Subject: Feed-axis servo motor with holding brake

We make servo drives and sell them through dealers to builders of machine tools and transfer lines. We need an AC servo motor with a built-in holding brake for heavy feed axes. We expect to sell 2,000 a year, and the factory cost should stay under 1,200 euros.

It must give 35 Nm at standstill, 190 Nm in pulses and 3,000 rpm, which a long transfer axis may hold for minutes. Our amplifier has a 300 V DC bus and supplies 63 A continuously and 312 A in pulses. Without power the brake must hold 40 Nm; its supply is 24 V. Rotor inertia should stay below 0.03 kg m².

The motor hangs on its flange: 192 mm square, 130 mm j6 pilot 4 mm high, four 14 mm holes on a 215 mm circle. The shaft end is 32 mm k6 by 60 mm, with an M12 centre thread and a 10 x 8 x 50 key. A belt may pull 2,000 N at its middle; the bearings should last 10,000 hours at that load and full speed.

There is room for 600 mm behind the mounting face and 175 mm above the shaft axis. Fitters can handle 70 kg. The air is at 0 to 40 °C, with coolant mist and chips, so we need IP65, and class F insulation.

One plug, MIL-DTL-5015 shell 28, carries everything. The amplifier wants three rotor position signals and a speed signal of 3 V per 1,000 rpm; it supplies 15 V. Some customers add an encoder at the rear, which centres on a 110 mm pilot with a 3 mm index hole and bolts to an M10 thread in a 22 mm shaft tail.

We have turning, milling, grinding, press and winding shops, heat treatment and painting. Foundries, forges, extruders, moulders, sheet-metal shops, platers and electronics assemblers nearby supply the rest.

## Design

**What the numbers ask for**

1. **Load cases.** Three cases size the motor: 35 Nm held at standstill, which is heat; 190 Nm pulses, which load every joint from winding to key; and 2,000 N of belt pull, which loads the shaft end and front bearing. At 3,000 rpm the shaft turns at 314 rad/s.

**Torque inside a 192 mm square**

2. **A long, slim motor.** The machine's bolts need the housing's four corners, so a round stator of 160 mm is about the limit. Torque grows with diameter squared times length, inertia with diameter to the fourth. I therefore take length: a 300 mm stack, bored 110 mm.

3. **Bonded rare-earth magnets.** Ferrite of the same size would be cheaper, but it is enough only while cold. With 0.44 T it gives 0.61 Nm/A, or 57 A for 35 Nm, and it loses about 0.2% of its flux per kelvin: above about 65 °C the rotor would need more than 63 A, and at 100 °C a 312 A pulse would give only about 160 Nm. I therefore take plastic-bonded rare-earth segments, 9 mm thick, with Br 0.56 T at 20 °C. They lose about 0.1% per kelvin, which leaves 0.51 T at 110 °C. Across the 1.5 mm from magnet to stator, 0.56 x 9/10.5 gives 0.48 T, or about 0.42 T after spreading to the larger radius and slot losses.

4. **Winding.** Six poles and 36 slots take six coils of five turns a phase. Two phases conduct at once: 120 conductors x 0.42 T x 0.300 m x 0.054 m = 0.82 Nm/A. Skew takes a few percent, so I count on 0.78 with the magnets at 20 °C and 0.7 at 110 °C. Hot, that makes 50 A for 35 Nm and 271 A for 190 Nm. Back-EMF at full speed peaks when the magnets are cold: 0.78 x 1.02 x 314 = 250 V at 0 °C, inside the bus.

5. **Thin sheets.** The stator has 600 sheets of 0.5 mm silicon steel, which the model draws six to a solid. A hundred sheets of 3 mm DC01 would save press strokes and stacking, but eddy loss rises with up to the square of thickness, and the field alternates at 150 Hz at full speed: they would overheat when that speed is held. The thin steel is rated at 4 W/kg at 50 Hz and 1.5 T, about what the field reaches. At 150 Hz it loses at most 3² x 4 = 36 W/kg, or 460 W in 12.7 kg.

**Keeping the magnets on**

6. **Rotor.** The magnets sit in six rings on an 89 mm core, each turned 1.67° against the last to smooth the torque. At 3,000 rpm a 117 g magnet pulls 0.117 x 0.049 x 314² = 565 N. A 0.4 mm glass bandage carries that at about 27 MPa, of some 300. Aluminium end plates and shrunk stainless rings trap its edges. The rings clear the stator bore by 0.8 mm, so the finished rotor passes through.

**Getting heat out and torque across**

7. **Finned skin, no fan.** A blower would draw in mist and chips. Copper loss at 50 A is 50² x 0.072 ohm = 180 W with a cold winding, about 246 W hot; the released brake adds 30 W. The skin is 1.04 m round by 0.47 m long, or 0.49 m²; at 10 W/m²K it runs 56 K above the air.

8. **Extruded housing.** A cast body needs a large core and drafted fins. A 6063 extrusion brings fins and corner channels along its whole length. It leaves 16 mm of wall round the stator.

9. **Stator locks.** The stack is shrunk in with 0.09 mm. Aluminium outgrows steel, and the grip is gone after 0.09/(160 x 11.5e-6) = 49 K. Three M8 dog-point screws in a notch then carry the torque: 190/0.079/3 = 800 N each, 34 MPa in a 5.5 mm dog, or 101 MPa if play leaves it all to one. A fourth stops the stack from creeping back.

**Shaft, bearings and brake**

10. **Shaft.** C45, stepped down both ways from a 50 mm collar. The output keyway leaves a 27 mm round: 190 Nm gives 49 MPa of shear, the belt 26 MPa of bending, together 89 MPa. Notch factors of 2.1 and 3 lift the full section's 16 and 30 MPa to about 160 together; C45 bears some 200 reversed and yields at 305. The key sees 99 MPa.

11. **Bearings.** A 6208 in front, a 6306 behind, 472.5 mm apart. The belt acts 53 mm ahead of the front one, which sees 2,000 x 525.5/472.5 = 2,220 N, plus about 110 N of rotor. With a rating near 30.7 kN that is 12,600 hours at 3,000 rpm. The rear bearing is fixed, because its cap makes it reachable from outside; the front one floats on a wave spring.

12. **Brake inside.** A brake behind the motor would need its own sealed housing and block the encoder pilot. A bought 40 Nm spring brake, 132 mm across, fits in the housing's 172 mm rear bore, on three posts of the rear shield.

**Signals and one plug**

13. **Feedback.** A six-pole ring magnet turns in a small 18-slot tachometer stator, and three Hall latches read the same magnet. A clamp ring lets the stator be turned for timing, before the brake covers its screws.

14. **Connector.** The receptacle faces forwards, so plug and cable lie over the motor. Facing back, they would use up length behind it. Four power contacts carry the phases and earth, thirteen small ones the rest. The box has a square screw pattern on a separate base plate, so it can be turned by quarters.

15. **Sealing.** O-rings of 2 mm cord in 1.55 mm of room seal both shields. Lip seals close the shaft ends, and nitrile gaskets the connector.

**Making, at 2,000 a year**

- Housing: extruded, sawn, bored, milled, painted.
- Shields: gravity die cast A356, with draft and 1.1 to 1.5 mm of machining stock.
- Connector box: die cast A380, with a slide for the receptacle opening.
- Stator, rotor and tachometer sheets: stamped in progressive dies, bonded.
- Shaft: turned, keyways milled, front seal track hardened, seats ground.
- Bearing cap, end plates, securing rings, tachometer hub, clamp ring: turned. Base plate: milled.
- Liners, wedges, gaskets: die cut. Rating plate: laser cut. Sensor board: FR4, made and soldered by an electronics assembler.
- Bought: magnets, wire, glass tape, brake, bearings, seals, receptacle, thermal switches, fasteners.

**Assembly and service**

1. Line, wind, wedge and impregnate the stator; drop it into the hot housing from the rear; lock it.
2. Build the rotor on the shaft and press on the front bearing.
3. Screw on the flange shield with its seal and spring; guide the rotor in from the rear.
4. Fit the rear shield, carrying tachometer stator, board and brake.
5. Slide in the tachometer hub, rear bearing and circlip; close with the cap.
6. Lead the cables through the edged opening; fit earth lug, base plate, box and receptacle.

The rear bearing and hub come out behind the cap. For the brake, the connector is opened and the rear bearing drawn off before the rear shield.

**Check against the brief**

- 35 Nm at standstill: current met by calculation, hot as well, with 35/0.7 = 50 of 63 A. That makes 246 + 30 = 276 W, and in 40 °C air a skin of about 96 °C, below the 105 °C where its switch opens. Those 9 K rest on an assumed 10 W/m²K: a heat run must confirm it, or the fins must deepen.
- 190 Nm pulses: shaft, key and dogs hold by calculation; wear of the sheet edges is to be tested. The torque takes 190/0.7 = 271 of 312 A with hot magnets, if saturation allows: that current lifts the teeth at the magnets' edges to about 2.1 T, so a field calculation must settle it.
- 3,000 rpm: reached, and by calculation held for minutes. On a long traverse with little torque, the sheets' 460 W and the brake's 30 W take the place of the copper loss. A skin already at 96 °C gives off 276 W, and stack and housing store about 19,000 J/K, so it warms by (460 + 30 - 276)/19,000 = 0.011 K/s, or 0.7 K a minute: its switch is about ten minutes away. The heat run must confirm this too.
- Brake, 40 Nm without power: met cold by its rating of 40 Nm at 24 V; its maker must confirm it for about 100 °C.
- Bearing life: met for fatigue, 12,600 hours calculated against 10,000; grease life in the hot motor to be worked out with the bearing maker and tested.
- Inertia: met, about 0.025 of 0.03 kg m² (core 0.012, magnets 0.010, the rest 0.003).
- Mass: met, 64.4 of 70 kg.
- Room: met, 539.5 of 600 mm behind the face and 157.5 of 175 mm above the axis.
- IP65: to be tested.
- Class F: open for resin, sleeves and leads, which must be ordered for 155 °C. The wire complies, and the liners and wedges are cut from polyester film faced with aramid paper; plain polyester would fall short.
- Flange, shaft end and encoder interfaces: met, drawn to the brief's sizes. Plug: open, though of shell size 28; the contact layout is special, so the mating plug needs the same insert, which the buyer must agree to.
- Position and speed signals, on 15 V: to be tested.
- Cost: not costed. The extrusion serves it, but rare-earth magnets and thin sheets are dearer than ferrite and 3 mm steel, and have to be costed against the 1,200 euros.

Other weak spots: a 312 A pulse sets about 380 kA/m against the magnets' edges. They resist 900 at room temperature but only about 580 at 110 °C, and bonded magnets begin to lose flux before that limit, so hot pulses need testing. Hexagon heads on the M12 bolts would have 1 mm to the channel walls, too little for a socket, so the manual asks for socket-head screws, which a hex key turns from the open side of the channel. With the rear bearing fixed, the shaft end shifts about 0.4 mm against the flange as the motor warms; the buyer must say whether the axis allows it; if not, the front bearing must be fixed instead.

**Cost and tests still open**

Release waits for the costing, the field calculation and the answers of the buyer and of the brake and bearing makers, for a heat run at 35 Nm and at 3,000 rpm, for 312 A pulses with hot magnets, and for the tests of the signals, of sheet-edge wear, of grease life and of IP65.

design.py (build123d, millimetres) builds the pieces and their assembly, and ends with product, the parts list, where each made piece names the folder of its shop programs. Its other words: bodies: what moves as one, the first standing still; joins: how the copies of a body hold; joints: a tree, each at 0 in the pose drawn; cables: drawn only; order: each copy with the way it comes from, and how far; show: about six seconds of the product at work; in_place: wound, tied or threaded where it sits; yearly: how many are made in a year; spec: the ratings, loads, sizes and flows of such a product; drives: what moves each axis. Part 1 of 2:

FILE: design.py
"""AC servo motor, frame 112, with holding brake. Round pieces are built about their own Z axis, which lies along the product's +X."""
import functools
import math

from build123d import *


# ---- Housing. Names that end in _X are measured from its rear end, toward the flange.
SQUARE, HOUSING_L = 192, 470
HALF = AXIS_HEIGHT = SQUARE / 2
BAND, CHANNEL, CHANNEL_R = 37, 65, 10  # half widths of the flat band and of the finned side
GROOVE_W, GROOVE_PITCH, GROOVE_DEPTHS, FIN_R = 4.5, 9.5, (4, 9, 8), 0.8
EXTRUDED_BORE, REAR_BORE, FRONT_BORE, REAR_BORE_L = 155, 172, 157, 117
BOLT_R, BOLT_ANGLES, BOLT_D, BOLT_THREAD = 96, (52.5, 127.5, 232.5, 307.5), 8, 18
DOWEL_D, DOWEL_L, DOWEL_R, DOWEL_ANGLE, DOWEL_OUT = 4, 12, 91, 225, 3.5
LIFT_X, LIFT_Y, LIFT_D, LIFT_THREAD = 117, 83, 8, 14
LIFT_HOLES = [(LIFT_X, -LIFT_Y), (HOUSING_L - LIFT_X, LIFT_Y)]
COWL_X, COWL_Y, COWL_D, COWL_THREAD = 16, 85, 4, 6
OPENING_X, OPENING_L, OPENING_W, OPENING_R = 86, 32, 42, 6.5  # lead opening
EARTH_X, EARTH_Y, EARTH_D, EARTH_THREAD = 62, -2, 6, 12

# ---- Stator
STACK_X, STACK_L, STATOR_D, STATOR_BORE = 122, 300, 160, 110
SHRINK = 0.09  # on the diameter of a stack that is ground after bonding
# Dog-point screws in the underside hold the stack when the hot housing loosens its grip: three in its notch, one behind its end.
LOCK_D, LOCK_L, DOG_D, DOG_L, DOG_R, NOTCH_ANGLE, STOP_ANGLE, NOTCH_PLAY = 8, 16, 5.5, 4, 78, 270, 260, 0.3
LOCKS = [(NOTCH_ANGLE, STACK_X + STACK_L * (k + 0.5) / 3) for k in range(3)] + [(STOP_ANGLE, STACK_X - DOG_D / 2)]  # angle and place
STATOR_SHEET = 6 * 0.5  # six bonded sheets of 0.5, drawn as one solid
SLOTS, POLES, TOOTH_W, SLOT_MOUTH, SLOT_IN, SLOT_OUT, SLOT_R = 36, 6, 3.2, 3, 56.2, 73.5, 2
SLOT_ANGLE = 360 / SLOTS
LINER_T, LINER_OUT, WEDGE_W, WEDGE_T = 0.25, 3, 6, 1
COIL_SPAN, NECK_OUT, TURN_IN, TURN_OUT, TIER_FIRST, TIER_W, TIER_PITCH = 5, 66, 67, 76.5, 5, 10, 11
SWITCH_D, SWITCH_H, SWITCH_ANGLE = 9, 4.5, 122  # the thermal switch on the end turns
WALL_SWITCH_X, WALL_SWITCH_Y, STUD_D, STUD_L, STUD_THREAD = 61, -15, 4, 5, 6.5  # the one screwed into the top band, under the box

# ---- Rotor
CORE_D, CORE_BORE, CORE_FIT, CORE_KEY_PLAY, NUT_H = 89, 42, 0.04, 0.2, 6  # core and end plates are shrunk on; the key backs the fit
ROTOR_SHEET = 5
CORE_KEY = (12, 8, 280)  # DIN 6885 A: width, height, length
RELIEF_D, RELIEF_R, ROD_D, ROD_HOLE, ROD_R, ROD_L, ROD_ANGLES = 11, 33, 6, 6.6, 34, 330, (30, 150, 270)
MAGNET_T, MAGNET_ARC, MAGNET_ROWS, GLUE = 9, 51, 6, 0.05
MAGNET_R, MAGNET_L = CORE_D / 2 + MAGNET_T, STACK_L / MAGNET_ROWS
BANDAGE_T, BANDAGE_LAP = 0.4, 11
PLATE_T, PLATE_L, RIM_IN, RIM_R, RIM_STEP = 8, 15, 49, 53, 2.5
RING_R, RING_L, RING_LIP, RING_FIT = 54.2, 12, 1.5, 0.08

# ---- Bearings and seals: bore, outside, width
FRONT_BEARING, FRONT_BEARING_X = (40, 80, 18), 456  # 6208
REAR_BEARING, REAR_BEARING_X = (30, 72, 19), -17  # 6306
FRONT_SEAL, FRONT_SEAL_X = (38, 52, 7), 480
REAR_SEAL, REAR_SEAL_X = (28, 52, 7), -30
WAVE_H, WAVE_T, WAVE_W = 3, 0.8, 4.5
CAP_GAP = 0.25  # the rear bearing stands proud of its seat, so that the cap clamps it
CAP_FLOOR_X = REAR_BEARING_X + CAP_GAP
CORD, CORD_DEPTH, CORD_W = 2, 1.5, 2.7  # O-rings and their grooves
SLIP, SPIGOT_PLAY, PRESS, LEAD_IN = 0.03, 0.1, 0.012, 0.5
KEY_DEPTH, KEYWAY_DEPTH, KEY_FIT, KEY_PLAY = 5, 3.3, 0.03, 0.07  # DIN 6885, keys 8 high: tight (P9) in the shaft, sliding in the hub (10 D10, 10.04 to 10.10, drawn at its middle)
REAR_CLIP, CORE_CLIP = (28.6, 1.5), (39.5, 1.75)  # DIN 471: groove diameter, ring thickness

# ---- Flange shield
FLANGE_T, FLANGE_CORNER, SPIGOT_L, DRAFT = 18, 20, 8, 2
PILOT_D, PILOT_H, MOUNT_CIRCLE, MOUNT_D, MOUNT_SPOT = 130, 4, 215, 14, 20  # IEC 60072 flange, pilot j6
BOLT_HOLE, BOLT_SINK_D, BOLT_SINK = 9, 14.5, 9
FRONT_HUB_R, FRONT_WEB, FRONT_WALL_R, FRONT_RIBS, FRONT_RIB_W = 49, 8, 71, 8, 6

# ---- Rear shield
SHIELD_R, SHIELD_RIM, HUB_R, HUB_H, HUB_FLOOR = 95, 8, 66.5, 25, 11
RIBS, RIB_W, LUG_D, LUG_H, LUG_SPOT, LUG_STOCK = 24, 3.2, 18, 11, 13.5, 1.1
POST_ANGLES, POST_R, POST_D, POST_X = (30, 150, 270), 58, 18, 32
SLEEVE_R, SHOULDER_D, SHOULDER_X, RECESS_D = 51, 64, 5, 116

# ---- Bearing cap
CAP_D, CAP_RIM_X, CAP_PILOT_D, CAP_FACE_X, COLLAR_D, COLLAR_X = 124, -27, 110, -31.5, 62, -36
CAP_SCREW_R, CAP_SCREW_D, CAP_SINK_D, CAP_SINK_X = 48.5, 5, 16, -22
INDEX_D, INDEX_R, INDEX_ANGLE, INDEX_DEPTH = 3, 51, 227, 6
CAP_WALL_X, CAP_HOLE, CAP_CORD_D = -21, 34, 76

# ---- Shaft
STUB_D, STUB_X, STUB_STEP_X, STUB_THREAD = 22, -51.5, -46, 10
OUTPUT_D, OUTPUT_L, OUTPUT_THREAD, OUTPUT_KEY = 32, 60, 12, (10, 8, 50)  # DIN 748 shaft end k6, DIN 332 DS centre hole
TACHO_SEAT, BRAKE_SEAT, NECK_D, COLLAR_SHAFT_D, HUB_X, BRAKE_HUB_L = 32, 35, 40, 50, 31, 30
TACHO_KEY, BRAKE_KEY = (10, 8, 22), (10, 8, 25)
FACE_X = HOUSING_L + FLANGE_T
BEARING_END_X = REAR_BEARING_X + REAR_BEARING[2]
KEYS = [(TACHO_KEY, TACHO_SEAT, (BEARING_END_X + HUB_X) / 2), (BRAKE_KEY, BRAKE_SEAT, HUB_X + BRAKE_HUB_L / 2),
        (CORE_KEY, CORE_BORE, STACK_X + STACK_L / 2), (OUTPUT_KEY, OUTPUT_D, FACE_X + OUTPUT_L / 2)]  # key, seat, middle

# ---- Tachometer and sensor board
TACHO_D, TACHO_BORE, TACHO_X, TACHO_L, TACHO_SHEET, TACHO_SLOTS = 84, 60, 10, 8, 1, 18
TACHO_SLOT_R, TACHO_SLOT_D, TACHO_MOUTH, TACHO_TURN_H = 34.5, 6.4, 1.6, 4
TACHO_RESIN = 0.15  # impregnating resin between each coil side and the punched edges of its slot
TACHO_HUB_D, TACHO_RING, TACHO_RING_X = 44, (48, 58, 13), 8.5
CLAMP_BORE, CLAMP_T, CLAMP_SCREW_R, CLAMP_SCREW_D, CLAMP_HOLE = 80, 5.5, 46.3, 3, 3.4
BOARD_D, BOARD_BORE, BOARD_T, HALL_R, PLUG_R, PLUG_WAYS, PLUG_PITCH = 100, 46, 1.6, 28.5, 43, 9, 1.25  # the latches see 19 mT and switch at 5
TACHO_PAD_R, TACHO_PAD_PITCH = 34, 3.6
HALL_ANGLES = (50, 90, 130)  # 120 electrical degrees apart
TACHO_PLAY, CLAMP_GAP = 0.2, 0.4  # the stack stands proud of its sleeve, so that the ring clamps it
CLAMP_X = TACHO_X + TACHO_L
SLEEVE_X = CLAMP_X - CLAMP_GAP
BOARD_X = CLAMP_X + CLAMP_T

# ---- Holding brake, measured from its mounting face
BRAKE_D, BRAKE_BORE, BRAKE_L, BRAKE_PLATE, BRAKE_DISC, BRAKE_ARMATURE, BRAKE_GAP = 132, 54, 46, 6, 8, 7, 0.3
BRAKE_SCREW_D, BRAKE_SINK, BRAKE_SPRING_R, BRAKE_SPRING_D, BRAKE_SPRING_L, BRAKE_COIL = 6, 6.5, 56, 8, 14, (32.5, 49, 20.5)
BRAKE_OUTLET, BRAKE_OUTLET_D, POTTING = (-12.6, 38.5), 7, 2.6  # the way out for the coil's leads; bobbin and resin round the coil
BRAKE_BODY_Z = BRAKE_PLATE + BRAKE_DISC + BRAKE_ARMATURE + BRAKE_GAP

# ---- Power connector
BOX_X, BASE_L, BASE_W, BASE_T, BASE_PITCH = 77, 71, 90, 8, 42
BASE_SCREW_Y = BAND + GROOVE_W / 2
BASE_OPENING, BASE_OPENING_R = (50, 44), 6.5
BOX_SCREW_D, BOX_HOLE, BASE_SINK_D, BASE_SINK, BASE_THREAD = 5, 5.5, 10, 5.2, 8
GASKET_T, GASKET_GAP, GASKET_HOLE = 1, 0.8, 5.2  # free and squeezed; its screw holes
FOOT_T, FOOT_R, FOOT_PITCH = 5, 3, 62
BOX_W, BOX_H, BOX_R, BOX_WALL, BOX_DRAFT, BOX_FRONT, BOX_FRONT_WALL, BOX_BORE = 49, 49.5, 3, 3, 2.5, 37, 9, 41
SOCKET_Z, SOCKET_SQUARE, SOCKET_T, SOCKET_PITCH, SOCKET_D, SOCKET_L = 26.5, 50.8, 4, 39.7, 44.45, 18  # MIL-DTL-5015 shell 28, thread 1 3/4-18
SOCKET_SCREW_D, SOCKET_HOLE, SOCKET_THREAD, SOCKET_TAIL, INSERT_D = 3, 3.7, 4.5, 8, 37
POWER_PINS = [(-6, -6), (6, -6), (-6, 6), (6, 6)]  # U, V, W, earth
SIGNAL_R, SIGNAL_ANGLES = 15.5, (*range(-36, 37, 12), *range(150, 211, 12))
POWER_CUP, SIGNAL_CUP = 14, 12  # how far the contacts reach back from the flange
BASE_Z = SQUARE + GASKET_GAP
BOX_Z = BASE_Z + BASE_T + GASKET_GAP
SOCKET_X = BOX_X + BOX_FRONT + GASKET_GAP

# ---- Rating plate and labels
RATING_X, RATING_L, RATING_W, RATING_T, RATING_R, RATING_PITCH, PIN_D, PIN_L = 415, 76, 41, 0.5, 2, 68, 2, 5
ROUND_LABEL_X, ROUND_LABEL_D, LONG_LABEL_X, LONG_LABEL, LABEL_T = 293, 56, 222, (57, 20), 0.1

PITCH = {3: 0.5, 4: 0.7, 5: 0.8, 6: 1, 8: 1.25, 10: 1.5, 12: 1.75}
UP, DOWN = (Align.CENTER, Align.CENTER, Align.MIN), (Align.CENTER, Align.CENTER, Align.MAX)


# ================================================================ helpers
def polar(r, angle):
    return r * math.cos(math.radians(angle)), r * math.sin(math.radians(angle))


def ring_of(r, angles):
    return [polar(r, a) for a in angles]


def grid(dx, dy):
    return [(dx / 2, dy / 2), (-dx / 2, dy / 2), (-dx / 2, -dy / 2), (dx / 2, -dy / 2)]


def chamfered(corners):
    """Plain points from corners (r, z) and (r, z, chamfer)."""
    points = []
    for k, (r, z, *size) in enumerate(corners):
        if not size:
            points.append((r, z))
            continue
        for other in (corners[k - 1], corners[(k + 1) % len(corners)]):
            share = size[0] / math.dist((r, z), other[:2])
            points.append((r + (other[0] - r) * share, z + (other[1] - z) * share))
    return points


def rounded(corners):
    """A face from corners (x, y) and (x, y, radius)."""
    with BuildSketch() as sketch:
        Polygon(*[c[:2] for c in corners], align=None)
        for x, y, radius in (c for c in corners if len(c) == 3):
            fillet(sketch.vertices().sort_by_distance((x, y, 0))[0], radius)
    return sketch.sketch


def turned(corners):
    """The half section (r, z) of a round piece, with chamfers."""
    return Plane.XZ * rounded(chamfered(corners))


def blended(corners):
    """The half section (r, z) of a round piece, with radii."""
    return Plane.XZ * rounded(corners)


def drill_depth(d, thread):
    return thread + 3 * PITCH[d]


def drilled(d, depth, thread_d=0, thread=0):
    """Half section of a blind hole below z = 0, with the drill's point and, if tapped, the thread at its major diameter."""
    mouth = [(thread_d / 2, 0), (thread_d / 2, -thread), (d / 2, -thread)] if thread else [(d / 2, 0)]
    return turned([(0, 0), *mouth, (d / 2, -depth), (0, -depth - d / 2 * math.tan(math.radians(20)))])


def tap_drill(d):
    return round(d - PITCH[d] + 0.01, 1)


def tapped(d, thread):
    return drilled(tap_drill(d), drill_depth(d, thread), d, thread)


def holes(section, points, way):
    """The room of one hole at each point; way is the direction out of the face."""
    with BuildPart() as hole:
        revolve(section, Axis.Z)
    return [Plane(point, z_dir=way) * hole.part for point in points]


def cord_groove(r, z):
    """Corners of an O-ring groove in a spigot of radius r, from z upward."""
    return [(r, z), (r - CORD_DEPTH, z), (r - CORD_DEPTH, z + CORD_W), (r, z + CORD_W)]


def lean(height, angle=DRAFT):
    return height * math.tan(math.radians(angle))


BOLTS, DOWEL = ring_of(BOLT_R, BOLT_ANGLES), polar(DOWEL_R, DOWEL_ANGLE)
MOUNTS = ring_of(MOUNT_CIRCLE / 2, range(45, 360, 90))
BASE_SCREWS, FOOT_SCREWS, SOCKET_SCREWS = grid(BASE_PITCH, 2 * BASE_SCREW_Y), grid(FOOT_PITCH, FOOT_PITCH), grid(SOCKET_PITCH, SOCKET_PITCH)
RATING_PINS = [(-RATING_PITCH / 2, 0), (RATING_PITCH / 2, 0)]
GROOVE_FLOOR = HALF - GROOVE_DEPTHS[0]
DOWEL_DEPTH, SHIELD_DOWEL_D, SHIELD_DOWEL_DEPTH, PIN_DEPTH = DOWEL_L - DOWEL_OUT, DOWEL_D + 0.1, DOWEL_OUT + 1, PIN_L + 1
POST_THREAD, CAP_THREAD, CLAMP_THREAD = 13, 13, 7


# ================================================================ housing
def housing_section():
    """The extrusion: a flat band on each side, fins beside it, and a channel for the mounting bolts at each corner."""
    with BuildSketch() as section:
        Rectangle(SQUARE, 2 * CHANNEL)
        Rectangle(2 * CHANNEL, SQUARE)
        fillet([v for v in section.vertices() if max(abs(v.X), abs(v.Y)) < HALF - 1], CHANNEL_R)
        for k, depth in enumerate(GROOVE_DEPTHS):
            across = BAND + GROOVE_W / 2 + k * GROOVE_PITCH
            with PolarLocations(HALF, 4), Locations((0, across), (0, -across)):
                RectangleRounded(2 * depth, GROOVE_W, 1.5, mode=Mode.SUBTRACT)
        fillet([v for v in section.vertices() if max(abs(v.X), abs(v.Y)) > HALF - 0.1], FIN_R)
        Circle(EXTRUDED_BORE / 2, mode=Mode.SUBTRACT)
    return section.sketch


HOUSING_BORE = [(REAR_BORE / 2 + 0.6, 0), (REAR_BORE / 2, 1.5), (REAR_BORE / 2, REAR_BORE_L), (STATOR_D / 2 + 1, REAR_BORE_L + 2), (STATOR_D / 2, STACK_X - 0.5),
                (STATOR_D / 2, STACK_X + STACK_L), (FRONT_BORE / 2, STACK_X + STACK_L), (FRONT_BORE / 2, HOUSING_L - 1.5), (FRONT_BORE / 2 + 0.6, HOUSING_L)]


def make_housing():
    top = (0, 1, 0)
    with BuildPart() as housing:
        extrude(housing_section(), HOUSING_L)
        revolve(turned([(0, 0), *HOUSING_BORE, (0, HOUSING_L)]), Axis.Z, mode=Mode.SUBTRACT)
        for z, way in ((0, (0, 0, -1)), (HOUSING_L, (0, 0, 1))):
            add(holes(tapped(BOLT_D, BOLT_THREAD), [(*p, z) for p in BOLTS], way), mode=Mode.SUBTRACT)
            add(holes(drilled(DOWEL_D, DOWEL_DEPTH + 1.5), [(*DOWEL, z)], way), mode=Mode.SUBTRACT)
        with BuildSketch(Plane((0, HALF, OPENING_X), x_dir=(0, 0, 1), z_dir=top)):
            RectangleRounded(OPENING_L, OPENING_W, OPENING_R)
        extrude(amount=-HALF / 2, mode=Mode.SUBTRACT)
        with Locations(Plane((EARTH_Y, HALF, EARTH_X), z_dir=top)):
            Cylinder(EARTH_D / 2, EARTH_THREAD, align=DOWN, mode=Mode.SUBTRACT)
        with Locations(*[Plane((*polar(DOG_R, angle), x), z_dir=(*polar(1, angle), 0)) for angle, x in LOCKS]):
            Cylinder(LOCK_D / 2, 2 * LOCK_L, align=UP, mode=Mode.SUBTRACT)
        # The base plate's screws stand in the first grooves, which are opened up for them.
        with Locations(*[Plane((y, HALF, BOX_X + x), z_dir=top) for x, y in BASE_SCREWS]):
            Cylinder(BOX_HOLE / 2, GROOVE_DEPTHS[0], align=DOWN, mode=Mode.SUBTRACT)
        add(holes(tapped(BOX_SCREW_D, BASE_THREAD), [(y, GROOVE_FLOOR, BOX_X + x) for x, y in BASE_SCREWS], top), mode=Mode.SUBTRACT)
        add(holes(tapped(LIFT_D, LIFT_THREAD), [(y, CHANNEL, x) for x, y in LIFT_HOLES], top), mode=Mode.SUBTRACT)
        add(holes(tapped(COWL_D, COWL_THREAD), [(y, CHANNEL, COWL_X) for y in (-COWL_Y, COWL_Y)], top), mode=Mode.SUBTRACT)
        add(holes(tapped(STUD_D, STUD_THREAD), [(WALL_SWITCH_Y, HALF, WALL_SWITCH_X)], top), mode=Mode.SUBTRACT)
        add(holes(drilled(PIN_D, PIN_DEPTH), [(y, HALF, RATING_X + x) for x, y in RATING_PINS], top), mode=Mode.SUBTRACT)
    return housing.part


# ================================================================ flange shield, z = 0 on the housing's front end
STOCK = 1.5  # machining stock on the castings
FRONT_SPIGOT_R = (FRONT_BORE - SPIGOT_PLAY) / 2
FRONT_HUB_Z = FRONT_BEARING_X - HOUSING_L - 2
SPRING_FLOOR = FRONT_BEARING_X + FRONT_BEARING[2] + WAVE_H - HOUSING_L
SEAL_FLOOR, PILOT_Z, CORD_Z = FRONT_SEAL_X - HOUSING_L, FLANGE_T + PILOT_H, 2.3
FLANGE_INNER_BORE = [(FRONT_HUB_R + 3, FRONT_HUB_Z), (FRONT_BEARING[1] / 2, FRONT_HUB_Z, 1), (FRONT_BEARING[1] / 2, SPRING_FLOOR),
                     (FRONT_BEARING[0] / 2 + 3, SPRING_FLOOR), (FRONT_BEARING[0] / 2 + 3, SEAL_FLOOR)]
FLANGE_SEAL_BORE = [(FRONT_SEAL[1] / 2, SEAL_FLOOR), (FRONT_SEAL[1] / 2, PILOT_Z, 1)]
FLANGE_PILOT = [(PILOT_D / 2, PILOT_Z, LEAD_IN), (PILOT_D / 2, FLANGE_T)]
FLANGE_SPIGOT = [(FRONT_SPIGOT_R, -SPIGOT_L, 0.8), *cord_groove(FRONT_SPIGOT_R, -CORD_Z - CORD_W), (FRONT_SPIGOT_R, 0)]


@functools.cache
def flange_casting():
    hub_z, spigot_z = FRONT_HUB_Z - STOCK, -SPIGOT_L - STOCK
    with BuildPart() as casting:
        with BuildSketch(Plane.XY.offset(-STOCK)) as outline:
            Rectangle(SQUARE, SQUARE)
            chamfer(outline.vertices(), FLANGE_CORNER)
            fillet(outline.vertices(), 2)
        extrude(amount=FLANGE_T + 2 * STOCK, taper=1)
        revolve(blended([(0, hub_z), (FRONT_HUB_R - 0.5, hub_z), (FRONT_HUB_R, spigot_z), (FRONT_SPIGOT_R + STOCK, spigot_z), (FRONT_SPIGOT_R + STOCK + 0.3, -STOCK, 1.5),
                         (HALF - 5, -STOCK), (HALF - 5, FLANGE_T + STOCK), (PILOT_D / 2 + STOCK + 0.2, FLANGE_T + STOCK, 1.5), (PILOT_D / 2 + STOCK, PILOT_Z + STOCK), (0, PILOT_Z + STOCK)]), Axis.Z)
        seat_r, hole_r = FRONT_BEARING[1] / 2 - STOCK, FRONT_BEARING[0] / 2 + 1
        revolve(blended([(0, hub_z), (seat_r, hub_z), (seat_r - 0.8, SPRING_FLOOR - STOCK, 2), (hole_r - 0.5, SPRING_FLOOR - STOCK), (hole_r, PILOT_Z + STOCK), (0, PILOT_Z + STOCK)]),
                Axis.Z, mode=Mode.SUBTRACT)
        pocket = rib_pocket([(FRONT_HUB_R, spigot_z - 0.1), (FRONT_WALL_R, spigot_z - 0.1), (FRONT_WALL_R - 0.7, FRONT_WEB), (FRONT_HUB_R + 0.7, FRONT_WEB)],
                            FRONT_RIBS, FRONT_RIB_W, spigot_z, 1, 3)
        with PolarLocations(0, FRONT_RIBS):
            add(pocket, mode=Mode.SUBTRACT)
    return casting.part


def rib_pocket(corners, count, rib_w, mouth_z, way, radius):
    """The room between two drafted radial ribs that are rib_w wide at mouth_z; it deepens along way."""
    angle = 360 / count
    with BuildPart() as pocket:
        revolve(Rot(0, 0, -angle) * blended(corners), Axis.Z, 2 * angle)
        for side in (1, -1):
            flank = Plane((0, -side * rib_w / 2, mouth_z), z_dir=(0, -side, -way * lean(1)))
            split(bisect_by=Plane(Rot(0, 0, side * angle / 2) * flank.location))
        fillet([e for e in pocket.edges() if way * (e.center().Z - mouth_z) > 0.5 and e.center().length < 110], radius)
    return pocket.part


def make_flange_shield():
    far = SQUARE
    with BuildPart() as shield:
        add(flange_casting())
        revolve(turned([(0, -far), (FRONT_HUB_R + 3, -far), *FLANGE_INNER_BORE, *FLANGE_SEAL_BORE, *FLANGE_PILOT, (far, FLANGE_T), (far, far), (0, far)]), Axis.Z, mode=Mode.SUBTRACT)
        revolve(turned([(FRONT_HUB_R + 3, -far), (FRONT_HUB_R + 3, -SPIGOT_L), *FLANGE_SPIGOT, (far, 0), (far, -far)]), Axis.Z, mode=Mode.SUBTRACT)
        with Locations(*[(*p, FLANGE_T) for p in BOLTS]):
            CounterBoreHole(BOLT_HOLE / 2, BOLT_SINK_D / 2, BOLT_SINK, FLANGE_T)
        with Locations(*MOUNTS):
            Cylinder(MOUNT_D / 2, FLANGE_T, align=UP, mode=Mode.SUBTRACT)
            Cylinder(MOUNT_SPOT / 2, 1, align=UP, mode=Mode.SUBTRACT)
        add(holes(drilled(SHIELD_DOWEL_D, SHIELD_DOWEL_DEPTH), [(*DOWEL, 0)], (0, 0, -1)), mode=Mode.SUBTRACT)
    return shield.part


# ================================================================ rear shield, z = 0 on the housing's rear end
REAR_SPIGOT_R = (REAR_BORE - SPIGOT_PLAY) / 2
SHIELD_OUTER_BORE = [(RECESS_D / 2, -HUB_H + LEAD_IN), (RECESS_D / 2, CAP_FLOOR_X), (REAR_BEARING[1] / 2, CAP_FLOOR_X, LEAD_IN), (REAR_BEARING[1] / 2, BEARING_END_X),
                     (SHOULDER_D / 2, BEARING_END_X)]
SHIELD_INNER_BORE = [(SHOULDER_D / 2, SHOULDER_X), (TACHO_D / 2 - 2, SHOULDER_X), (TACHO_D / 2 - 2, TACHO_X), (TACHO_D / 2, TACHO_X), (TACHO_D / 2, SLEEVE_X, LEAD_IN),
                     (SLEEVE_R, SLEEVE_X), (SLEEVE_R, POST_X, LEAD_IN)]
SHIELD_SPIGOT = [(REAR_SPIGOT_R, 0), *cord_groove(REAR_SPIGOT_R, CORD_Z), (REAR_SPIGOT_R, SPIGOT_L, 0.8)]
POST_CLEAR_R = POST_R + POST_D / 2 + 6


def rear_dish():
    """The shield's round body with its ribs."""
    wall_r, floor_z, room_r, seat_r, shoulder_r = REAR_SPIGOT_R - 6, -2, TACHO_D / 2 - 2 - STOCK, REAR_BEARING[1] / 2 - STOCK, SHOULDER_D / 2 - STOCK
    section = blended([(RECESS_D / 2 - STOCK, -HUB_H), (HUB_R + 0.5, -HUB_H, 4), (SHIELD_R - 0.3, -SHIELD_RIM - 1, 2), (SHIELD_R, STOCK),
                       (REAR_SPIGOT_R + STOCK + 0.3, STOCK, 1.5), (REAR_SPIGOT_R + STOCK, SPIGOT_L + STOCK), (wall_r, SPIGOT_L + STOCK), (wall_r - 0.5, floor_z, 3),
                       (HUB_R - 2, floor_z, 3), (HUB_R - 5, -SHIELD_RIM, 3), (SLEEVE_R + 0.5, -SHIELD_RIM, 3), (SLEEVE_R - 0.6, CLAMP_X + STOCK),
                       (room_r + 0.5, CLAMP_X + STOCK), (room_r, SHOULDER_X + STOCK, 2), (shoulder_r, SHOULDER_X + STOCK), (shoulder_r - 0.3, BEARING_END_X - STOCK),
                       (seat_r - 0.7, BEARING_END_X - STOCK, 2), (seat_r, REAR_BEARING_X - STOCK), (RECESS_D / 2 - STOCK - 0.3, REAR_BEARING_X - STOCK, 2)])
    pocket = rib_pocket([(HUB_R - 0.5, -HUB_H - 1), (HUB_R, -HUB_FLOOR, 2.5), (SHIELD_R + 20, -SHIELD_RIM + 3.5), (SHIELD_R + 20, -HUB_H - 1)], RIBS, RIB_W - 0.3, -HUB_H - 1, 1, 1.5)
    with BuildPart() as dish:
        revolve(section, Axis.Z)
        with PolarLocations(0, RIBS, start_angle=180 / RIBS):
            add(pocket, mode=Mode.SUBTRACT)
        fillet(dish.edges(Select.NEW), 1)
    return dish.part


@functools.cache
def rear_casting():
    with BuildPart() as lug:
        revolve(blended([(0, STOCK), (LUG_D / 2, STOCK), (LUG_D / 2 - lean(LUG_H + STOCK), -LUG_H - LUG_STOCK, 1.2), (0, -LUG_H - LUG_STOCK)]), Axis.Z)
    with BuildPart() as post:
        with BuildSketch(Plane.XY.offset(-SHIELD_RIM - 1)):
            radius = POST_D / 2 + lean(POST_X + SHIELD_RIM)
            with Locations((POST_R, 0)):
                Circle(radius)
                Rectangle(POST_R - CLAMP_SCREW_R + 2, 2 * radius, align=(Align.MAX, Align.CENTER))
        extrude(amount=POST_X + STOCK + SHIELD_RIM + 1, taper=DRAFT)
    with BuildPart() as casting:
        add(rear_dish())
        with Locations(*BOLTS):
            add(lug.part)
        with PolarLocations(0, len(POST_ANGLES), start_angle=POST_ANGLES[0]):
            add(post.part)
    return casting.part


def make_rear_shield():
    far, inward, outward = SQUARE, (0, 0, 1), (0, 0, -1)
    with BuildPart() as shield:
        add(rear_casting())
        revolve(turned([(0, -far), (HUB_R, -far), (HUB_R, -HUB_H - 1), (RECESS_D / 2 + LEAD_IN + 1, -HUB_H - 1), *SHIELD_OUTER_BORE, *SHIELD_INNER_BORE, (POST_CLEAR_R, POST_X), (POST_CLEAR_R, far), (0, far)]), Axis.Z, mode=Mode.SUBTRACT)
        revolve(turned([(far, 0), *SHIELD_SPIGOT, (POST_CLEAR_R, SPIGOT_L), (POST_CLEAR_R, far), (far, far)]), Axis.Z, mode=Mode.SUBTRACT)
        with Locations(*[(*p, -LUG_H) for p in BOLTS]):
            Cylinder(BOLT_HOLE / 2, LUG_H, align=UP, mode=Mode.SUBTRACT)
            Cylinder(LUG_SPOT / 2, 5, align=DOWN, mode=Mode.SUBTRACT)
        add(holes(tapped(CAP_SCREW_D, CAP_THREAD), [(*p, CAP_FLOOR_X) for p in ring_of(CAP_SCREW_R, POST_ANGLES)], outward), mode=Mode.SUBTRACT)
        add(holes(tapped(CLAMP_SCREW_D, CLAMP_THREAD), [(*p, SLEEVE_X) for p in ring_of(CLAMP_SCREW_R, POST_ANGLES)], inward), mode=Mode.SUBTRACT)
        add(holes(tapped(BRAKE_SCREW_D, POST_THREAD), [(*p, POST_X) for p in ring_of(POST_R, POST_ANGLES)], inward), mode=Mode.SUBTRACT)
        add(holes(drilled(SHIELD_DOWEL_D, SHIELD_DOWEL_DEPTH), [(*DOWEL, 0)], inward), mode=Mode.SUBTRACT)
    return shield.part


# ================================================================ bearing cap, z as on the rear shield
CAP_BACK_X = -HUB_H - 0.4  # the rim stays clear, so that the cap bears on the bearing
CAP_OUTSIDE = [(COLLAR_D / 2 - 1, COLLAR_X), (COLLAR_D / 2, COLLAR_X + 1), (COLLAR_D / 2 + 1, CAP_FACE_X - 1), (COLLAR_D / 2 + 2, CAP_FACE_X), (CAP_PILOT_D / 2, CAP_FACE_X, 0.8), (CAP_PILOT_D / 2, CAP_RIM_X),
               (CAP_D / 2, CAP_RIM_X, 0.4)]
CAP_SPIGOT = [(CAP_D / 2, CAP_BACK_X), ((RECESS_D - SPIGOT_PLAY) / 2, CAP_BACK_X), ((RECESS_D - SPIGOT_PLAY) / 2, REAR_BEARING_X, LEAD_IN)]
CAP_GROOVE = [(CAP_CORD_D / 2 + CORD_W, REAR_BEARING_X), (CAP_CORD_D / 2 + CORD_W, CAP_FLOOR_X - CORD_DEPTH), (CAP_CORD_D / 2, CAP_FLOOR_X - CORD_DEPTH), (CAP_CORD_D / 2, REAR_BEARING_X)]
CAP_RELIEF = [(SHOULDER_D / 2, REAR_BEARING_X), (SHOULDER_D / 2, CAP_WALL_X), (CAP_HOLE / 2, CAP_WALL_X)]
CAP_SEAL_BORE = [(CAP_HOLE / 2, REAR_SEAL_X + REAR_SEAL[2]), (REAR_SEAL[1] / 2, REAR_SEAL_X + REAR_SEAL[2]), (REAR_SEAL[1] / 2, COLLAR_X, LEAD_IN)]


def make_bearing_cap():
    with BuildPart() as cap:
        revolve(turned([*CAP_OUTSIDE, *CAP_SPIGOT, *CAP_GROOVE, *CAP_RELIEF, *CAP_SEAL_BORE]), Axis.Z)
        with Locations(*[Plane((*p, CAP_FACE_X), z_dir=(0, 0, -1)) for p in ring_of(CAP_SCREW_R, POST_ANGLES)]):
            CounterBoreHole(BOX_HOLE / 2, CAP_SINK_D / 2, CAP_SINK_X - CAP_FACE_X)
        add(holes(drilled(INDEX_D, INDEX_DEPTH), [(*polar(INDEX_R, INDEX_ANGLE), CAP_FACE_X)], (0, 0, -1)), mode=Mode.SUBTRACT)
    return cap.part


# ================================================================ stator
def slot_half_width(r, inset=0):
    half = math.radians(SLOT_ANGLE / 2)
    return r * math.tan(half) - (TOOTH_W / 2 + inset) / math.cos(half)


def both_sides(corners):
    return [(x, -y, *rest) for x, y, *rest in corners] + corners[::-1]


SLOT = both_sides([(STATOR_BORE / 2 - 1.5, SLOT_MOUTH / 2), (SLOT_IN, SLOT_MOUTH / 2), (SLOT_IN, slot_half_width(SLOT_IN)), (SLOT_OUT, slot_half_width(SLOT_OUT), SLOT_R)])
STACK_NOTCH = both_sides([(DOG_R - NOTCH_PLAY, (DOG_D + NOTCH_PLAY) / 2, 0.8), (STATOR_D / 2 + 1.5, (DOG_D + NOTCH_PLAY) / 2)])
WEDGE_OUT, LINER_PLAY = SLOT_IN + WEDGE_T, 0.02
LINER_L = STACK_L + 2 * LINER_OUT


def lined_slot(inset, start=WEDGE_OUT):
    return rounded(both_sides([(start, slot_half_width(start, inset)), (SLOT_OUT - inset, slot_half_width(SLOT_OUT - inset, inset), SLOT_R - inset)]))


def make_stator_lamination():
    slot, notch = rounded(SLOT), Rot(0, 0, NOTCH_ANGLE) * rounded(STACK_NOTCH)
    with BuildPart() as sheet:
        with BuildSketch():
            Circle((STATOR_D + SHRINK) / 2)
            Circle(STATOR_BORE / 2, mode=Mode.SUBTRACT)
            with PolarLocations(0, SLOTS, start_angle=SLOT_ANGLE / 2):
                add(slot, mode=Mode.SUBTRACT)
            add(notch, mode=Mode.SUBTRACT)
        extrude(amount=STATOR_SHEET)
    return sheet.part


def make_slot_liner():
    with BuildPart() as liner:
        extrude(lined_slot(LINER_PLAY), LINER_L)
        extrude(lined_slot(LINER_PLAY + LINER_T, SLOT_IN), LINER_L, mode=Mode.SUBTRACT)
    return liner.part


def make_slot_wedge():
    with BuildPart() as wedge:
        Box(LINER_L, WEDGE_W, WEDGE_T, align=UP)
    return wedge.part


def tier_start(tier):
    return TIER_FIRST + tier * TIER_PITCH


def make_phase_winding(tier):
    """Six chain coils in series, z = 0 at the stack's rear end. The end turns of each phase lie in a tier of their own."""
    inset, half_span = 2 * LINER_PLAY + LINER_T, COIL_SPAN * SLOT_ANGLE / 2
    near, far = -tier_start(tier), -tier_start(tier) - TIER_W
    middle, neck_w = Plane.XY.offset(STACK_L / 2), 2 * slot_half_width(WEDGE_OUT, inset) - 0.2
    bundle = [(TURN_IN, near, 3.5), (TURN_IN, far, 3.5), (TURN_OUT, far, 3.5), (TURN_OUT, near, 3.5)]
    with BuildPart() as side:
        extrude(Pos(0, 0, -LINER_OUT) * lined_slot(inset), LINER_L)
        extrude(blended([(WEDGE_OUT + 0.2, 0), (WEDGE_OUT + 0.2, far + 0.4, 8), (TURN_OUT - 4, far + 0.4), (TURN_OUT - 4, near - 0.4), (NECK_OUT, near - 0.4, 1), (NECK_OUT, 0)]), neck_w / 2, both=True)
        mirror(about=middle)
    with BuildPart() as end_turn:
        revolve(Rot(0, 0, -half_span - 3.2) * blended(bundle), Axis.Z, 2 * half_span + 6.4)
    with BuildPart() as coil:
        with Locations(Rot(0, 0, half_span), Rot(0, 0, -half_span)):
            add(side.part)
        add([end_turn.part, end_turn.part.mirror(middle)])
    with BuildPart() as winding:
        with PolarLocations(0, POLES):
            add(coil.part)
        with Locations((0, 0, (near + far) / 2)):
            Torus(TURN_OUT - 3.2, 2.8)  # the sleeved links from coil to coil
    return winding.part


def make_thermal_switch():
    with BuildPart() as switch:
        Cylinder(SWITCH_D / 2, SWITCH_H, align=UP)
        fillet(switch.edges().filter_by(GeomType.CIRCLE), 1)
    return switch.part


def make_housing_switch():
    with BuildPart() as switch:
        with BuildSketch():
            RegularPolygon(SWITCH_D / 2, 6, major_radius=False, rotation=30)
        extrude(amount=SWITCH_H)
        Cylinder(STUD_D / 2, STUD_L, align=DOWN)
    return switch.part


# ================================================================ rotor
def clip_groove(r, end, clip):
    """Corners of a DIN 471 groove that ends at z = end."""
    return [(r, end - clip[1] - 0.1), (clip[0] / 2, end - clip[1] - 0.1), (clip[0] / 2, end), (r, end)]


CORE_START_X, CORE_END_X, SHAFT_END_X = STACK_X - PLATE_T, STACK_X + STACK_L + PLATE_T, FACE_X + OUTPUT_L
SHAFT_SEATS = [  # diameter, where it ends
    (STUB_D, STUB_STEP_X), (REAR_SEAL[0], CAP_WALL_X), (REAR_BEARING[0] + PRESS, BEARING_END_X + 0.5), (TACHO_SEAT - SLIP, HUB_X), (BRAKE_SEAT - SLIP, HUB_X + BRAKE_HUB_L),
    (NECK_D, CORE_START_X - 7), (CORE_BORE + CORE_FIT, CORE_END_X), (COLLAR_SHAFT_D, FRONT_BEARING_X),
    (FRONT_BEARING[0] + PRESS, FRONT_BEARING_X + FRONT_BEARING[2] + 1), (FRONT_SEAL[0], FACE_X), (OUTPUT_D + PRESS, SHAFT_END_X)]
CLIP_GROOVES = [(REAR_BEARING[0] + PRESS, REAR_BEARING_X, REAR_CLIP), (CORE_BORE + CORE_FIT, CORE_START_X, CORE_CLIP)]
STUB_TAP_L, OUTPUT_TAP_L, CENTRE_SINK = 22, 28, 2


def shaft_outline():
    """Corners from the stub to the output end, with a lead-in on each step."""
    corners = [(STUB_D / 2, STUB_X, 1)]
    for (d, x), (after, _) in zip(SHAFT_SEATS, SHAFT_SEATS[1:]):
        edge = (LEAD_IN if abs(after - d) > 3 else 0.4,) if abs(after - d) > 1 else ()
        corners += [(d / 2, x), (after / 2, x, *edge)] if after > d else [(d / 2, x, *edge), (after / 2, x)]
    return corners + [(SHAFT_SEATS[-1][0] / 2, SHAFT_END_X, 1)]


def make_shaft():
    with BuildPart() as shaft:
        revolve(turned([(0, STUB_X), *shaft_outline(), (0, SHAFT_END_X)]), Axis.Z)
        for d, end, clip in CLIP_GROOVES:
            revolve(turned(clip_groove(d / 2 + 0.5, end, clip)), Axis.Z, mode=Mode.SUBTRACT)
        for d, depth, z, way in ((STUB_THREAD, STUB_TAP_L, STUB_X, -1), (OUTPUT_THREAD, OUTPUT_TAP_L, SHAFT_END_X, 1)):
            add(holes(tapped(d, depth), [(0, 0, z)], (0, 0, way)), mode=Mode.SUBTRACT)
            r = d / 2 + CENTRE_SINK
            add(holes(turned([(0, 0), (r, 0), (0, -r / math.tan(math.radians(30)))]), [(0, 0, z)], (0, 0, way)), mode=Mode.SUBTRACT)
        for (width, height, length), seat, x in KEYS:
            with BuildSketch(Plane((0, seat / 2 - KEY_DEPTH, x), x_dir=(0, 0, 1), z_dir=(0, 1, 0))):
                SlotOverall(length, width - KEY_FIT)
            extrude(amount=height, mode=Mode.SUBTRACT)
    return shaft.part


def make_key(width, height, length):
    with BuildPart() as key:
        with BuildSketch():
            SlotOverall(length, width)
        extrude(amount=height)
        chamfer(key.edges().filter_by(Plane.XY), 0.4)
    return key.part


def keyed_bore(d, key, play=KEY_PLAY):
    with BuildSketch() as bore:
        Circle(d / 2)
        Rectangle(key[0] + play, d / 2 + KEYWAY_DEPTH, align=(Align.CENTER, Align.MIN))
    return bore.sketch


def make_rotor_lamination():
    bore = keyed_bore(CORE_BORE, CORE_KEY, CORE_KEY_PLAY)
    with BuildPart() as sheet:
        with BuildSketch():
            Circle(CORE_D / 2)
            add(bore, mode=Mode.SUBTRACT)
            with PolarLocations(RELIEF_R, POLES):
                Circle(RELIEF_D / 2, mode=Mode.SUBTRACT)
            with Locations(*ring_of(ROD_R, ROD_ANGLES)):
                Circle(ROD_HOLE / 2, mode=Mode.SUBTRACT)
        extrude(amount=ROTOR_SHEET)
    return sheet.part


# z = 0 against the core; the bandage steps down into the shallow groove of the rim.
LAP_R = RIM_R - BANDAGE_T
PLATE_OUTSIDE = [(MAGNET_R, 0), (MAGNET_R, 1), (LAP_R, RIM_STEP), (LAP_R, BANDAGE_LAP), (RIM_R, BANDAGE_LAP + BANDAGE_T), (RIM_R, PLATE_L, 0.4)]
PLATE_INSIDE = [(RIM_IN, PLATE_L), (RIM_IN, PLATE_T), (CORE_BORE / 2, PLATE_T, 0.3), (CORE_BORE / 2, 0, 0.3)]
RING_IN = RIM_R - RING_FIT / 2
RING_OUTSIDE = [(RING_R, -RING_L), (RING_R, RING_LIP, LEAD_IN)]
RING_INSIDE = [(RIM_IN + 0.5, RING_LIP), (RIM_IN + 0.5, 0), (RING_IN, 0), (RING_IN, -RING_L, 0.4)]


def make_end_plate():
    with BuildPart() as plate:
        revolve(turned([*PLATE_OUTSIDE, *PLATE_INSIDE]), Axis.Z)
        with Locations(*ring_of(ROD_R, ROD_ANGLES)):
            Hole(ROD_HOLE / 2)
    return plate.part


def make_securing_ring():
    with BuildPart() as ring:
        revolve(turned([*RING_OUTSIDE, *RING_INSIDE]), Axis.Z)
    return ring.part


def make_magnet():
    inner, end = CORE_D / 2 + GLUE, MAGNET_L - GLUE
    with BuildPart() as magnet:
        revolve(Rot(0, 0, -MAGNET_ARC / 2) * turned([(inner, GLUE), (MAGNET_R, GLUE), (MAGNET_R, end), (inner, end)]), Axis.Z, MAGNET_ARC)
    return magnet.part


def make_bandage():
    edge = [(r, -z) for r, z in PLATE_OUTSIDE[1:4]]
    under = edge[::-1] + [(r, STACK_L - z) for r, z in edge]
    with BuildPart() as bandage:
        revolve(turned([(r + BANDAGE_T, z) for r, z in under] + under[::-1]), Axis.Z)
    return bandage.part


# ================================================================ tachometer
TACHO_MAGNET_SEAT = TACHO_RING[0] / 2 - GLUE
TACHO_HUB_OUTSIDE = [(TACHO_HUB_D / 2, BEARING_END_X, LEAD_IN), (TACHO_HUB_D / 2, TACHO_RING_X - 2), (TACHO_RING[0] / 2 + 2, TACHO_RING_X - 2), (TACHO_RING[0] / 2 + 2, TACHO_RING_X),
                     (TACHO_MAGNET_SEAT, TACHO_RING_X), (TACHO_MAGNET_SEAT, TACHO_RING_X + TACHO_RING[2], LEAD_IN), (TACHO_HUB_D / 2, TACHO_RING_X + TACHO_RING[2]), (TACHO_HUB_D / 2, HUB_X, LEAD_IN)]
TACHO_HUB_BORE = [(TACHO_SEAT / 2, HUB_X, 0.3), (TACHO_SEAT / 2, BEARING_END_X, 0.3)]
CLAMP_D = 2 * SLEEVE_R - 0.1
CLAMP_SECTION = [(CLAMP_D / 2, 0, 0.3), (CLAMP_D / 2, CLAMP_T, 0.3), (CLAMP_BORE / 2, CLAMP_T, 0.3), (CLAMP_BORE / 2, 0, 0.3)]


def make_tacho_hub():
    with BuildPart() as hub:
        revolve(turned([*TACHO_HUB_OUTSIDE, *TACHO_HUB_BORE]), Axis.Z)
        extrude(Rot(0, 0, -90) * keyed_bore(TACHO_SEAT, TACHO_KEY), HUB_X, mode=Mode.SUBTRACT)
    return hub.part


def make_tube(bore, d, length):
    with BuildPart() as tube:
        Cylinder(d / 2, length, align=UP)
        Hole(bore / 2)
    return tube.part


def tacho_slot():
    with BuildSketch() as slot, Locations((TACHO_SLOT_R, 0)):
        Circle(TACHO_SLOT_D / 2)
        Rectangle(TACHO_SLOT_R - TACHO_BORE / 2 + 1.5, TACHO_MOUTH, align=(Align.MAX, Align.CENTER))
    return slot.sketch


def make_tacho_lamination():
    slot = tacho_slot()
    with BuildPart() as sheet:
        with BuildSketch():
            Circle((TACHO_D - TACHO_PLAY) / 2)
            Circle(TACHO_BORE / 2, mode=Mode.SUBTRACT)
            with PolarLocations(0, TACHO_SLOTS):
                add(slot, mode=Mode.SUBTRACT)
        extrude(amount=TACHO_SHEET)
    return sheet.part


def make_tacho_winding():
    inner, outer = TACHO_SLOT_R - 3.6, TACHO_SLOT_R + 3.6
    with BuildPart() as winding:
        with PolarLocations(TACHO_SLOT_R, TACHO_SLOTS), Locations((0, 0, -2)):
            Cylinder(TACHO_SLOT_D / 2 - TACHO_RESIN, TACHO_L + 4, align=UP)
        for z in (-0.4 - TACHO_TURN_H, TACHO_L + 0.4):
            revolve(blended([(inner, z, 1.5), (outer, z, 1.5), (outer, z + TACHO_TURN_H, 1.5), (inner, z + TACHO_TURN_H, 1.5)]), Axis.Z)
    return winding.part


def make_clamp_ring():
    with BuildPart() as ring:
        revolve(turned(CLAMP_SECTION), Axis.Z)
        with Locations(*ring_of(CLAMP_SCREW_R, POST_ANGLES)):
            Hole(CLAMP_HOLE / 2)
    return ring.part


def make_sensor_board():
    with BuildPart() as board:
        Cylinder(BOARD_D / 2, BOARD_T, align=UP)
        Hole(BOARD_BORE / 2)
        with Locations(*ring_of(CLAMP_SCREW_R, POST_ANGLES)):
            Hole(1.6)
    return board.part


def make_hall_latch():
    """SOT-23, over its leads."""
    with BuildPart() as latch:
        Box(2.4, 2.9, 1.1, align=UP)
    return latch.part


def make_board_plug():
    with BuildPart() as board_plug:
        Box(PLUG_WAYS * PLUG_PITCH + 3, 6, 4.4, align=UP)
    return board_plug.part


# ================================================================ holding brake, z = 0 on its mounting face
BRAKE_SCREWS, BRAKE_SPRINGS, SLEEVE_D = ring_of(POST_R, POST_ANGLES), ring_of(BRAKE_SPRING_R, range(0, 360, 60)), 10


def make_brake_plate():
    with BuildPart() as plate:
        revolve(turned([(30, 0), (SLEEVE_R - 2.5, 0), (SLEEVE_R - 2.5, -2), (SLEEVE_R - SLIP, -2, LEAD_IN), (SLEEVE_R - SLIP, 0), (BRAKE_D / 2, 0, LEAD_IN), (BRAKE_D / 2, BRAKE_PLATE, LEAD_IN), (30, BRAKE_PLATE)]), Axis.Z)
        with Locations(*BRAKE_SCREWS):
            Hole(3.3)
    return plate.part


def make_brake_disc():
    start, hub_r, face = HUB_X - POST_X, BRAKE_BORE / 2 - 2, BRAKE_PLATE + BRAKE_DISC
    with BuildPart() as disc:
        revolve(turned([(BRAKE_SEAT / 2, start, 0.3), (hub_r, start, LEAD_IN), (hub_r, BRAKE_PLATE + 2), (32, BRAKE_PLATE + 2), (32, BRAKE_PLATE), (50, BRAKE_PLATE), (50, face), (32, face), (32, face - 2),
                        (hub_r, face - 2), (hub_r, start + BRAKE_HUB_L, LEAD_IN), (BRAKE_SEAT / 2, start + BRAKE_HUB_L, LEAD_IN)]), Axis.Z)
        extrude(keyed_bore(BRAKE_SEAT, BRAKE_KEY), BRAKE_L, both=True, mode=Mode.SUBTRACT)
    return disc.part


def make_brake_armature():
    with BuildPart() as armature:
        add(make_tube(BRAKE_BORE, BRAKE_D, BRAKE_ARMATURE))
        with Locations(*BRAKE_SCREWS):
            Hole(SLEEVE_D / 2 + 0.05)
    return armature.part


def make_brake_body():
    inner, outer, depth = BRAKE_COIL
    with BuildPart() as body:
        revolve(turned([(BRAKE_BORE / 2, BRAKE_BODY_Z), (inner, BRAKE_BODY_Z), (inner, BRAKE_BODY_Z + depth), (outer, BRAKE_BODY_Z + depth), (outer, BRAKE_BODY_Z), (BRAKE_D / 2, BRAKE_BODY_Z),
                        (BRAKE_D / 2, BRAKE_L, 1), (BRAKE_BORE / 2, BRAKE_L, 1)]), Axis.Z)
        with Locations(*[(*p, BRAKE_PLATE) for p in BRAKE_SCREWS]):
            Cylinder(SLEEVE_D / 2, BRAKE_BODY_Z - BRAKE_PLATE, align=UP)
        with Locations(*[(*p, BRAKE_L) for p in BRAKE_SCREWS]):
            CounterBoreHole(3.3, 5.5, BRAKE_SINK)
        with Locations(*[(*p, BRAKE_BODY_Z) for p in BRAKE_SPRINGS]):
            Cylinder(BRAKE_SPRING_D / 2 + 0.2, BRAKE_SPRING_L - BRAKE_GAP, align=UP, mode=Mode.SUBTRACT)
        with Locations(BRAKE_OUTLET):
            Hole(BRAKE_OUTLET_D / 2)
    return body.part


def make_brake_coil():
    inner, outer, depth = BRAKE_COIL
    near, far = BRAKE_BODY_Z + POTTING, BRAKE_BODY_Z + depth - POTTING
    with BuildPart() as coil:
        revolve(blended([(inner + POTTING, near, 1), (outer - POTTING, near, 1), (outer - POTTING, far, 1), (inner + POTTING, far, 1)]), Axis.Z)
    return coil.part


def make_brake_potting():
    inner, outer, depth = BRAKE_COIL
    coil, far = make_brake_coil(), BRAKE_BODY_Z + depth
    with BuildPart() as potting:
        revolve(turned([(inner, BRAKE_BODY_Z), (outer, BRAKE_BODY_Z), (outer, far), (inner, far)]), Axis.Z)
        with Locations((*BRAKE_OUTLET, far)):
            Cylinder(BRAKE_OUTLET_D / 2, 2 * POTTING, align=DOWN, mode=Mode.SUBTRACT)
        add(coil, mode=Mode.SUBTRACT)
    return potting.part


# ================================================================ power connector
def base_outline():
    with BuildSketch() as outline:
        RectangleRounded(BASE_L, BASE_W, 1)
        RectangleRounded(*BASE_OPENING, BASE_OPENING_R, mode=Mode.SUBTRACT)
    return outline.sketch


def make_base_plate():
    with BuildPart() as plate:
        extrude(base_outline(), BASE_T)
        with Locations(*[(*p, BASE_T) for p in BASE_SCREWS]):
            CounterBoreHole(BOX_HOLE / 2, BASE_SINK_D / 2, BASE_SINK)
        with Locations(*FOOT_SCREWS):
            Hole(BOX_SCREW_D / 2)
    return plate.part


def make_base_gasket():
    with BuildPart() as gasket:
        extrude(base_outline(), GASKET_T)
        with Locations(*BASE_SCREWS):
            Hole(GASKET_HOLE / 2)
    return gasket.part


NOTCH = (FOOT_PITCH - BOX_HOLE) / 2  # the foot gasket is cut back round the screws

FOOT_GASKET = [(x * c - y * s, x * s + y * c, r) for c, s in ((1, 0), (0, 1), (-1, 0), (0, -1)) for x, y, r in ((BASE_L / 2, NOTCH, 1), (NOTCH, NOTCH, BOX_HOLE / 2), (NOTCH, BASE_L / 2, 1))]


def make_foot_gasket():
    outline = rounded(FOOT_GASKET)
    with BuildPart() as gasket:
        with BuildSketch():
            add(outline)
            RectangleRounded(*BASE_OPENING, BASE_OPENING_R, mode=Mode.SUBTRACT)
        extrude(amount=GASKET_T)
    return gasket.part


def socket_outline(bore, hole):
    with BuildSketch() as outline:
        RectangleRounded(SOCKET_SQUARE, SOCKET_SQUARE, BOX_R)
        Circle(bore / 2, mode=Mode.SUBTRACT)
        with Locations(*SOCKET_SCREWS):
            Circle(hole / 2, mode=Mode.SUBTRACT)
    return outline.sketch


def make_socket_gasket():
    with BuildPart() as gasket:
        extrude(socket_outline(BOX_BORE, SOCKET_HOLE), GASKET_T)
    return gasket.part


def drafted_block(back, front, width, height, radius):
    """A block on z = 0 that narrows upward, with its upper edges rounded."""
    with BuildPart() as block:
        with BuildSketch(), Locations(((back + front) / 2, 0)):
            Rectangle(front - back, width)
        extrude(amount=height, taper=BOX_DRAFT)
        fillet([e for e in block.edges() if e.center().Z > 1], radius)
    return block.part


def box_room():
    return drafted_block(-BOX_W / 2 + BOX_WALL, BOX_FRONT - BOX_FRONT_WALL + 1, BOX_W - 2 * BOX_WALL, BOX_H - BOX_WALL, 1.5)


def box_outside(stock=0):
    flange_x, flange_h = BOX_FRONT - SOCKET_T, SOCKET_Z + SOCKET_SQUARE / 2
    with BuildPart() as box:
        with BuildSketch():
            RectangleRounded(BASE_L, BASE_L, FOOT_R)
        extrude(amount=FOOT_T, taper=BOX_DRAFT)
        add(drafted_block(-BOX_W / 2, BOX_FRONT + 8, BOX_W, BOX_H, BOX_R).split(Plane.YZ.offset(flange_x + 1), Keep.BOTTOM))
        with BuildSketch(Plane.YZ.offset(flange_x)):
            add(rounded([(-SOCKET_SQUARE / 2 - 0.6, 0), (SOCKET_SQUARE / 2 + 0.6, 0), (SOCKET_SQUARE / 2 - 0.3, flange_h, BOX_R), (-SOCKET_SQUARE / 2 + 0.3, flange_h, BOX_R)]))
        extrude(amount=SOCKET_T + stock)
        fillet([e for e in box.edges() if abs(e.center().Z - FOOT_T) < 0.01 and max(abs(e.center().X), abs(e.center().Y)) < BOX_W / 2 + 1], 1)
    return box.part


def box_mouth(length):
    """The drafted opening for the receptacle."""
    with BuildPart() as mouth, Locations(Plane((BOX_FRONT + length - 12, 0, SOCKET_Z), z_dir=(1, 0, 0))):
        Cone(BOX_BORE / 2 - lean(12), BOX_BORE / 2 + lean(length - 12), length, align=DOWN)
    return mouth.part


def make_connector_box():
    with BuildPart() as box:
        add(box_outside())
        add([box_room(), box_mouth(12)], mode=Mode.SUBTRACT)
        with Locations(*FOOT_SCREWS):
            Hole(BOX_HOLE / 2)
        add(holes(tapped(SOCKET_SCREW_D, SOCKET_THREAD), [(BOX_FRONT, y, SOCKET_Z + z) for y, z in SOCKET_SCREWS], (1, 0, 0)), mode=Mode.SUBTRACT)
    return box.part


# The receptacle's parts: z = 0 on the back of its flange.
SHELL_TAIL_D, SIGNAL_PINS = 40, ring_of(SIGNAL_R, SIGNAL_ANGLES)


def make_receptacle_flange():
    with BuildPart() as flange:
        extrude(socket_outline(SHELL_TAIL_D, SOCKET_HOLE), SOCKET_T)
        chamfer(flange.faces().sort_by(Axis.Z)[-1].outer_wire().edges(), LEAD_IN)
    return flange.part


def make_receptacle_shell():
    end = SOCKET_T + SOCKET_L
    with BuildPart() as shell:
        revolve(turned([(INSERT_D / 2, -SOCKET_TAIL), (SHELL_TAIL_D / 2, -SOCKET_TAIL, LEAD_IN), (SHELL_TAIL_D / 2, SOCKET_T), (SOCKET_D / 2, SOCKET_T), (SOCKET_D / 2, end, 1),
                        (INSERT_D / 2 + 1, end, LEAD_IN), (INSERT_D / 2 + 1, SOCKET_T + 2), (INSERT_D / 2, SOCKET_T + 2)]), Axis.Z)
        with Locations((0, INSERT_D / 2 + 0.2, SOCKET_T + 2)):
            Box(3, 2.4, SOCKET_L - 3, align=UP)  # the key that clocks the plug
    return shell.part


def make_receptacle_insert():
    with BuildPart() as insert:
        with BuildSketch(Plane.XY.offset(-SOCKET_TAIL)):
            Circle(INSERT_D / 2)
            with Locations(*POWER_PINS):
                Circle(3.5, mode=Mode.SUBTRACT)
            with Locations(*SIGNAL_PINS):
                Circle(0.9, mode=Mode.SUBTRACT)
        extrude(amount=SOCKET_TAIL + SOCKET_T + 2)
    return insert.part


def make_contact(pin_r, body_r, cup_r, cup):
    face, tip = SOCKET_T + 2, SOCKET_T + SOCKET_L - 3
    with BuildPart() as contact:
        revolve(blended([(0, -cup), (cup_r, -cup), (cup_r, -SOCKET_TAIL), (body_r, -SOCKET_TAIL), (body_r, face), (pin_r, face), (pin_r, tip, pin_r * 0.8), (0, tip)]), Axis.Z)
    return contact.part


LUG_T, LUG_REACH, LUG_HEIGHT = 1.5, 14, 12
EARTH_WASHER = (6.4, 11, 0.7)  # DIN 6798 A, without its teeth
GROMMET_T, GROMMET_H, GROMMET_FIT = 1.5, 10, 0.2
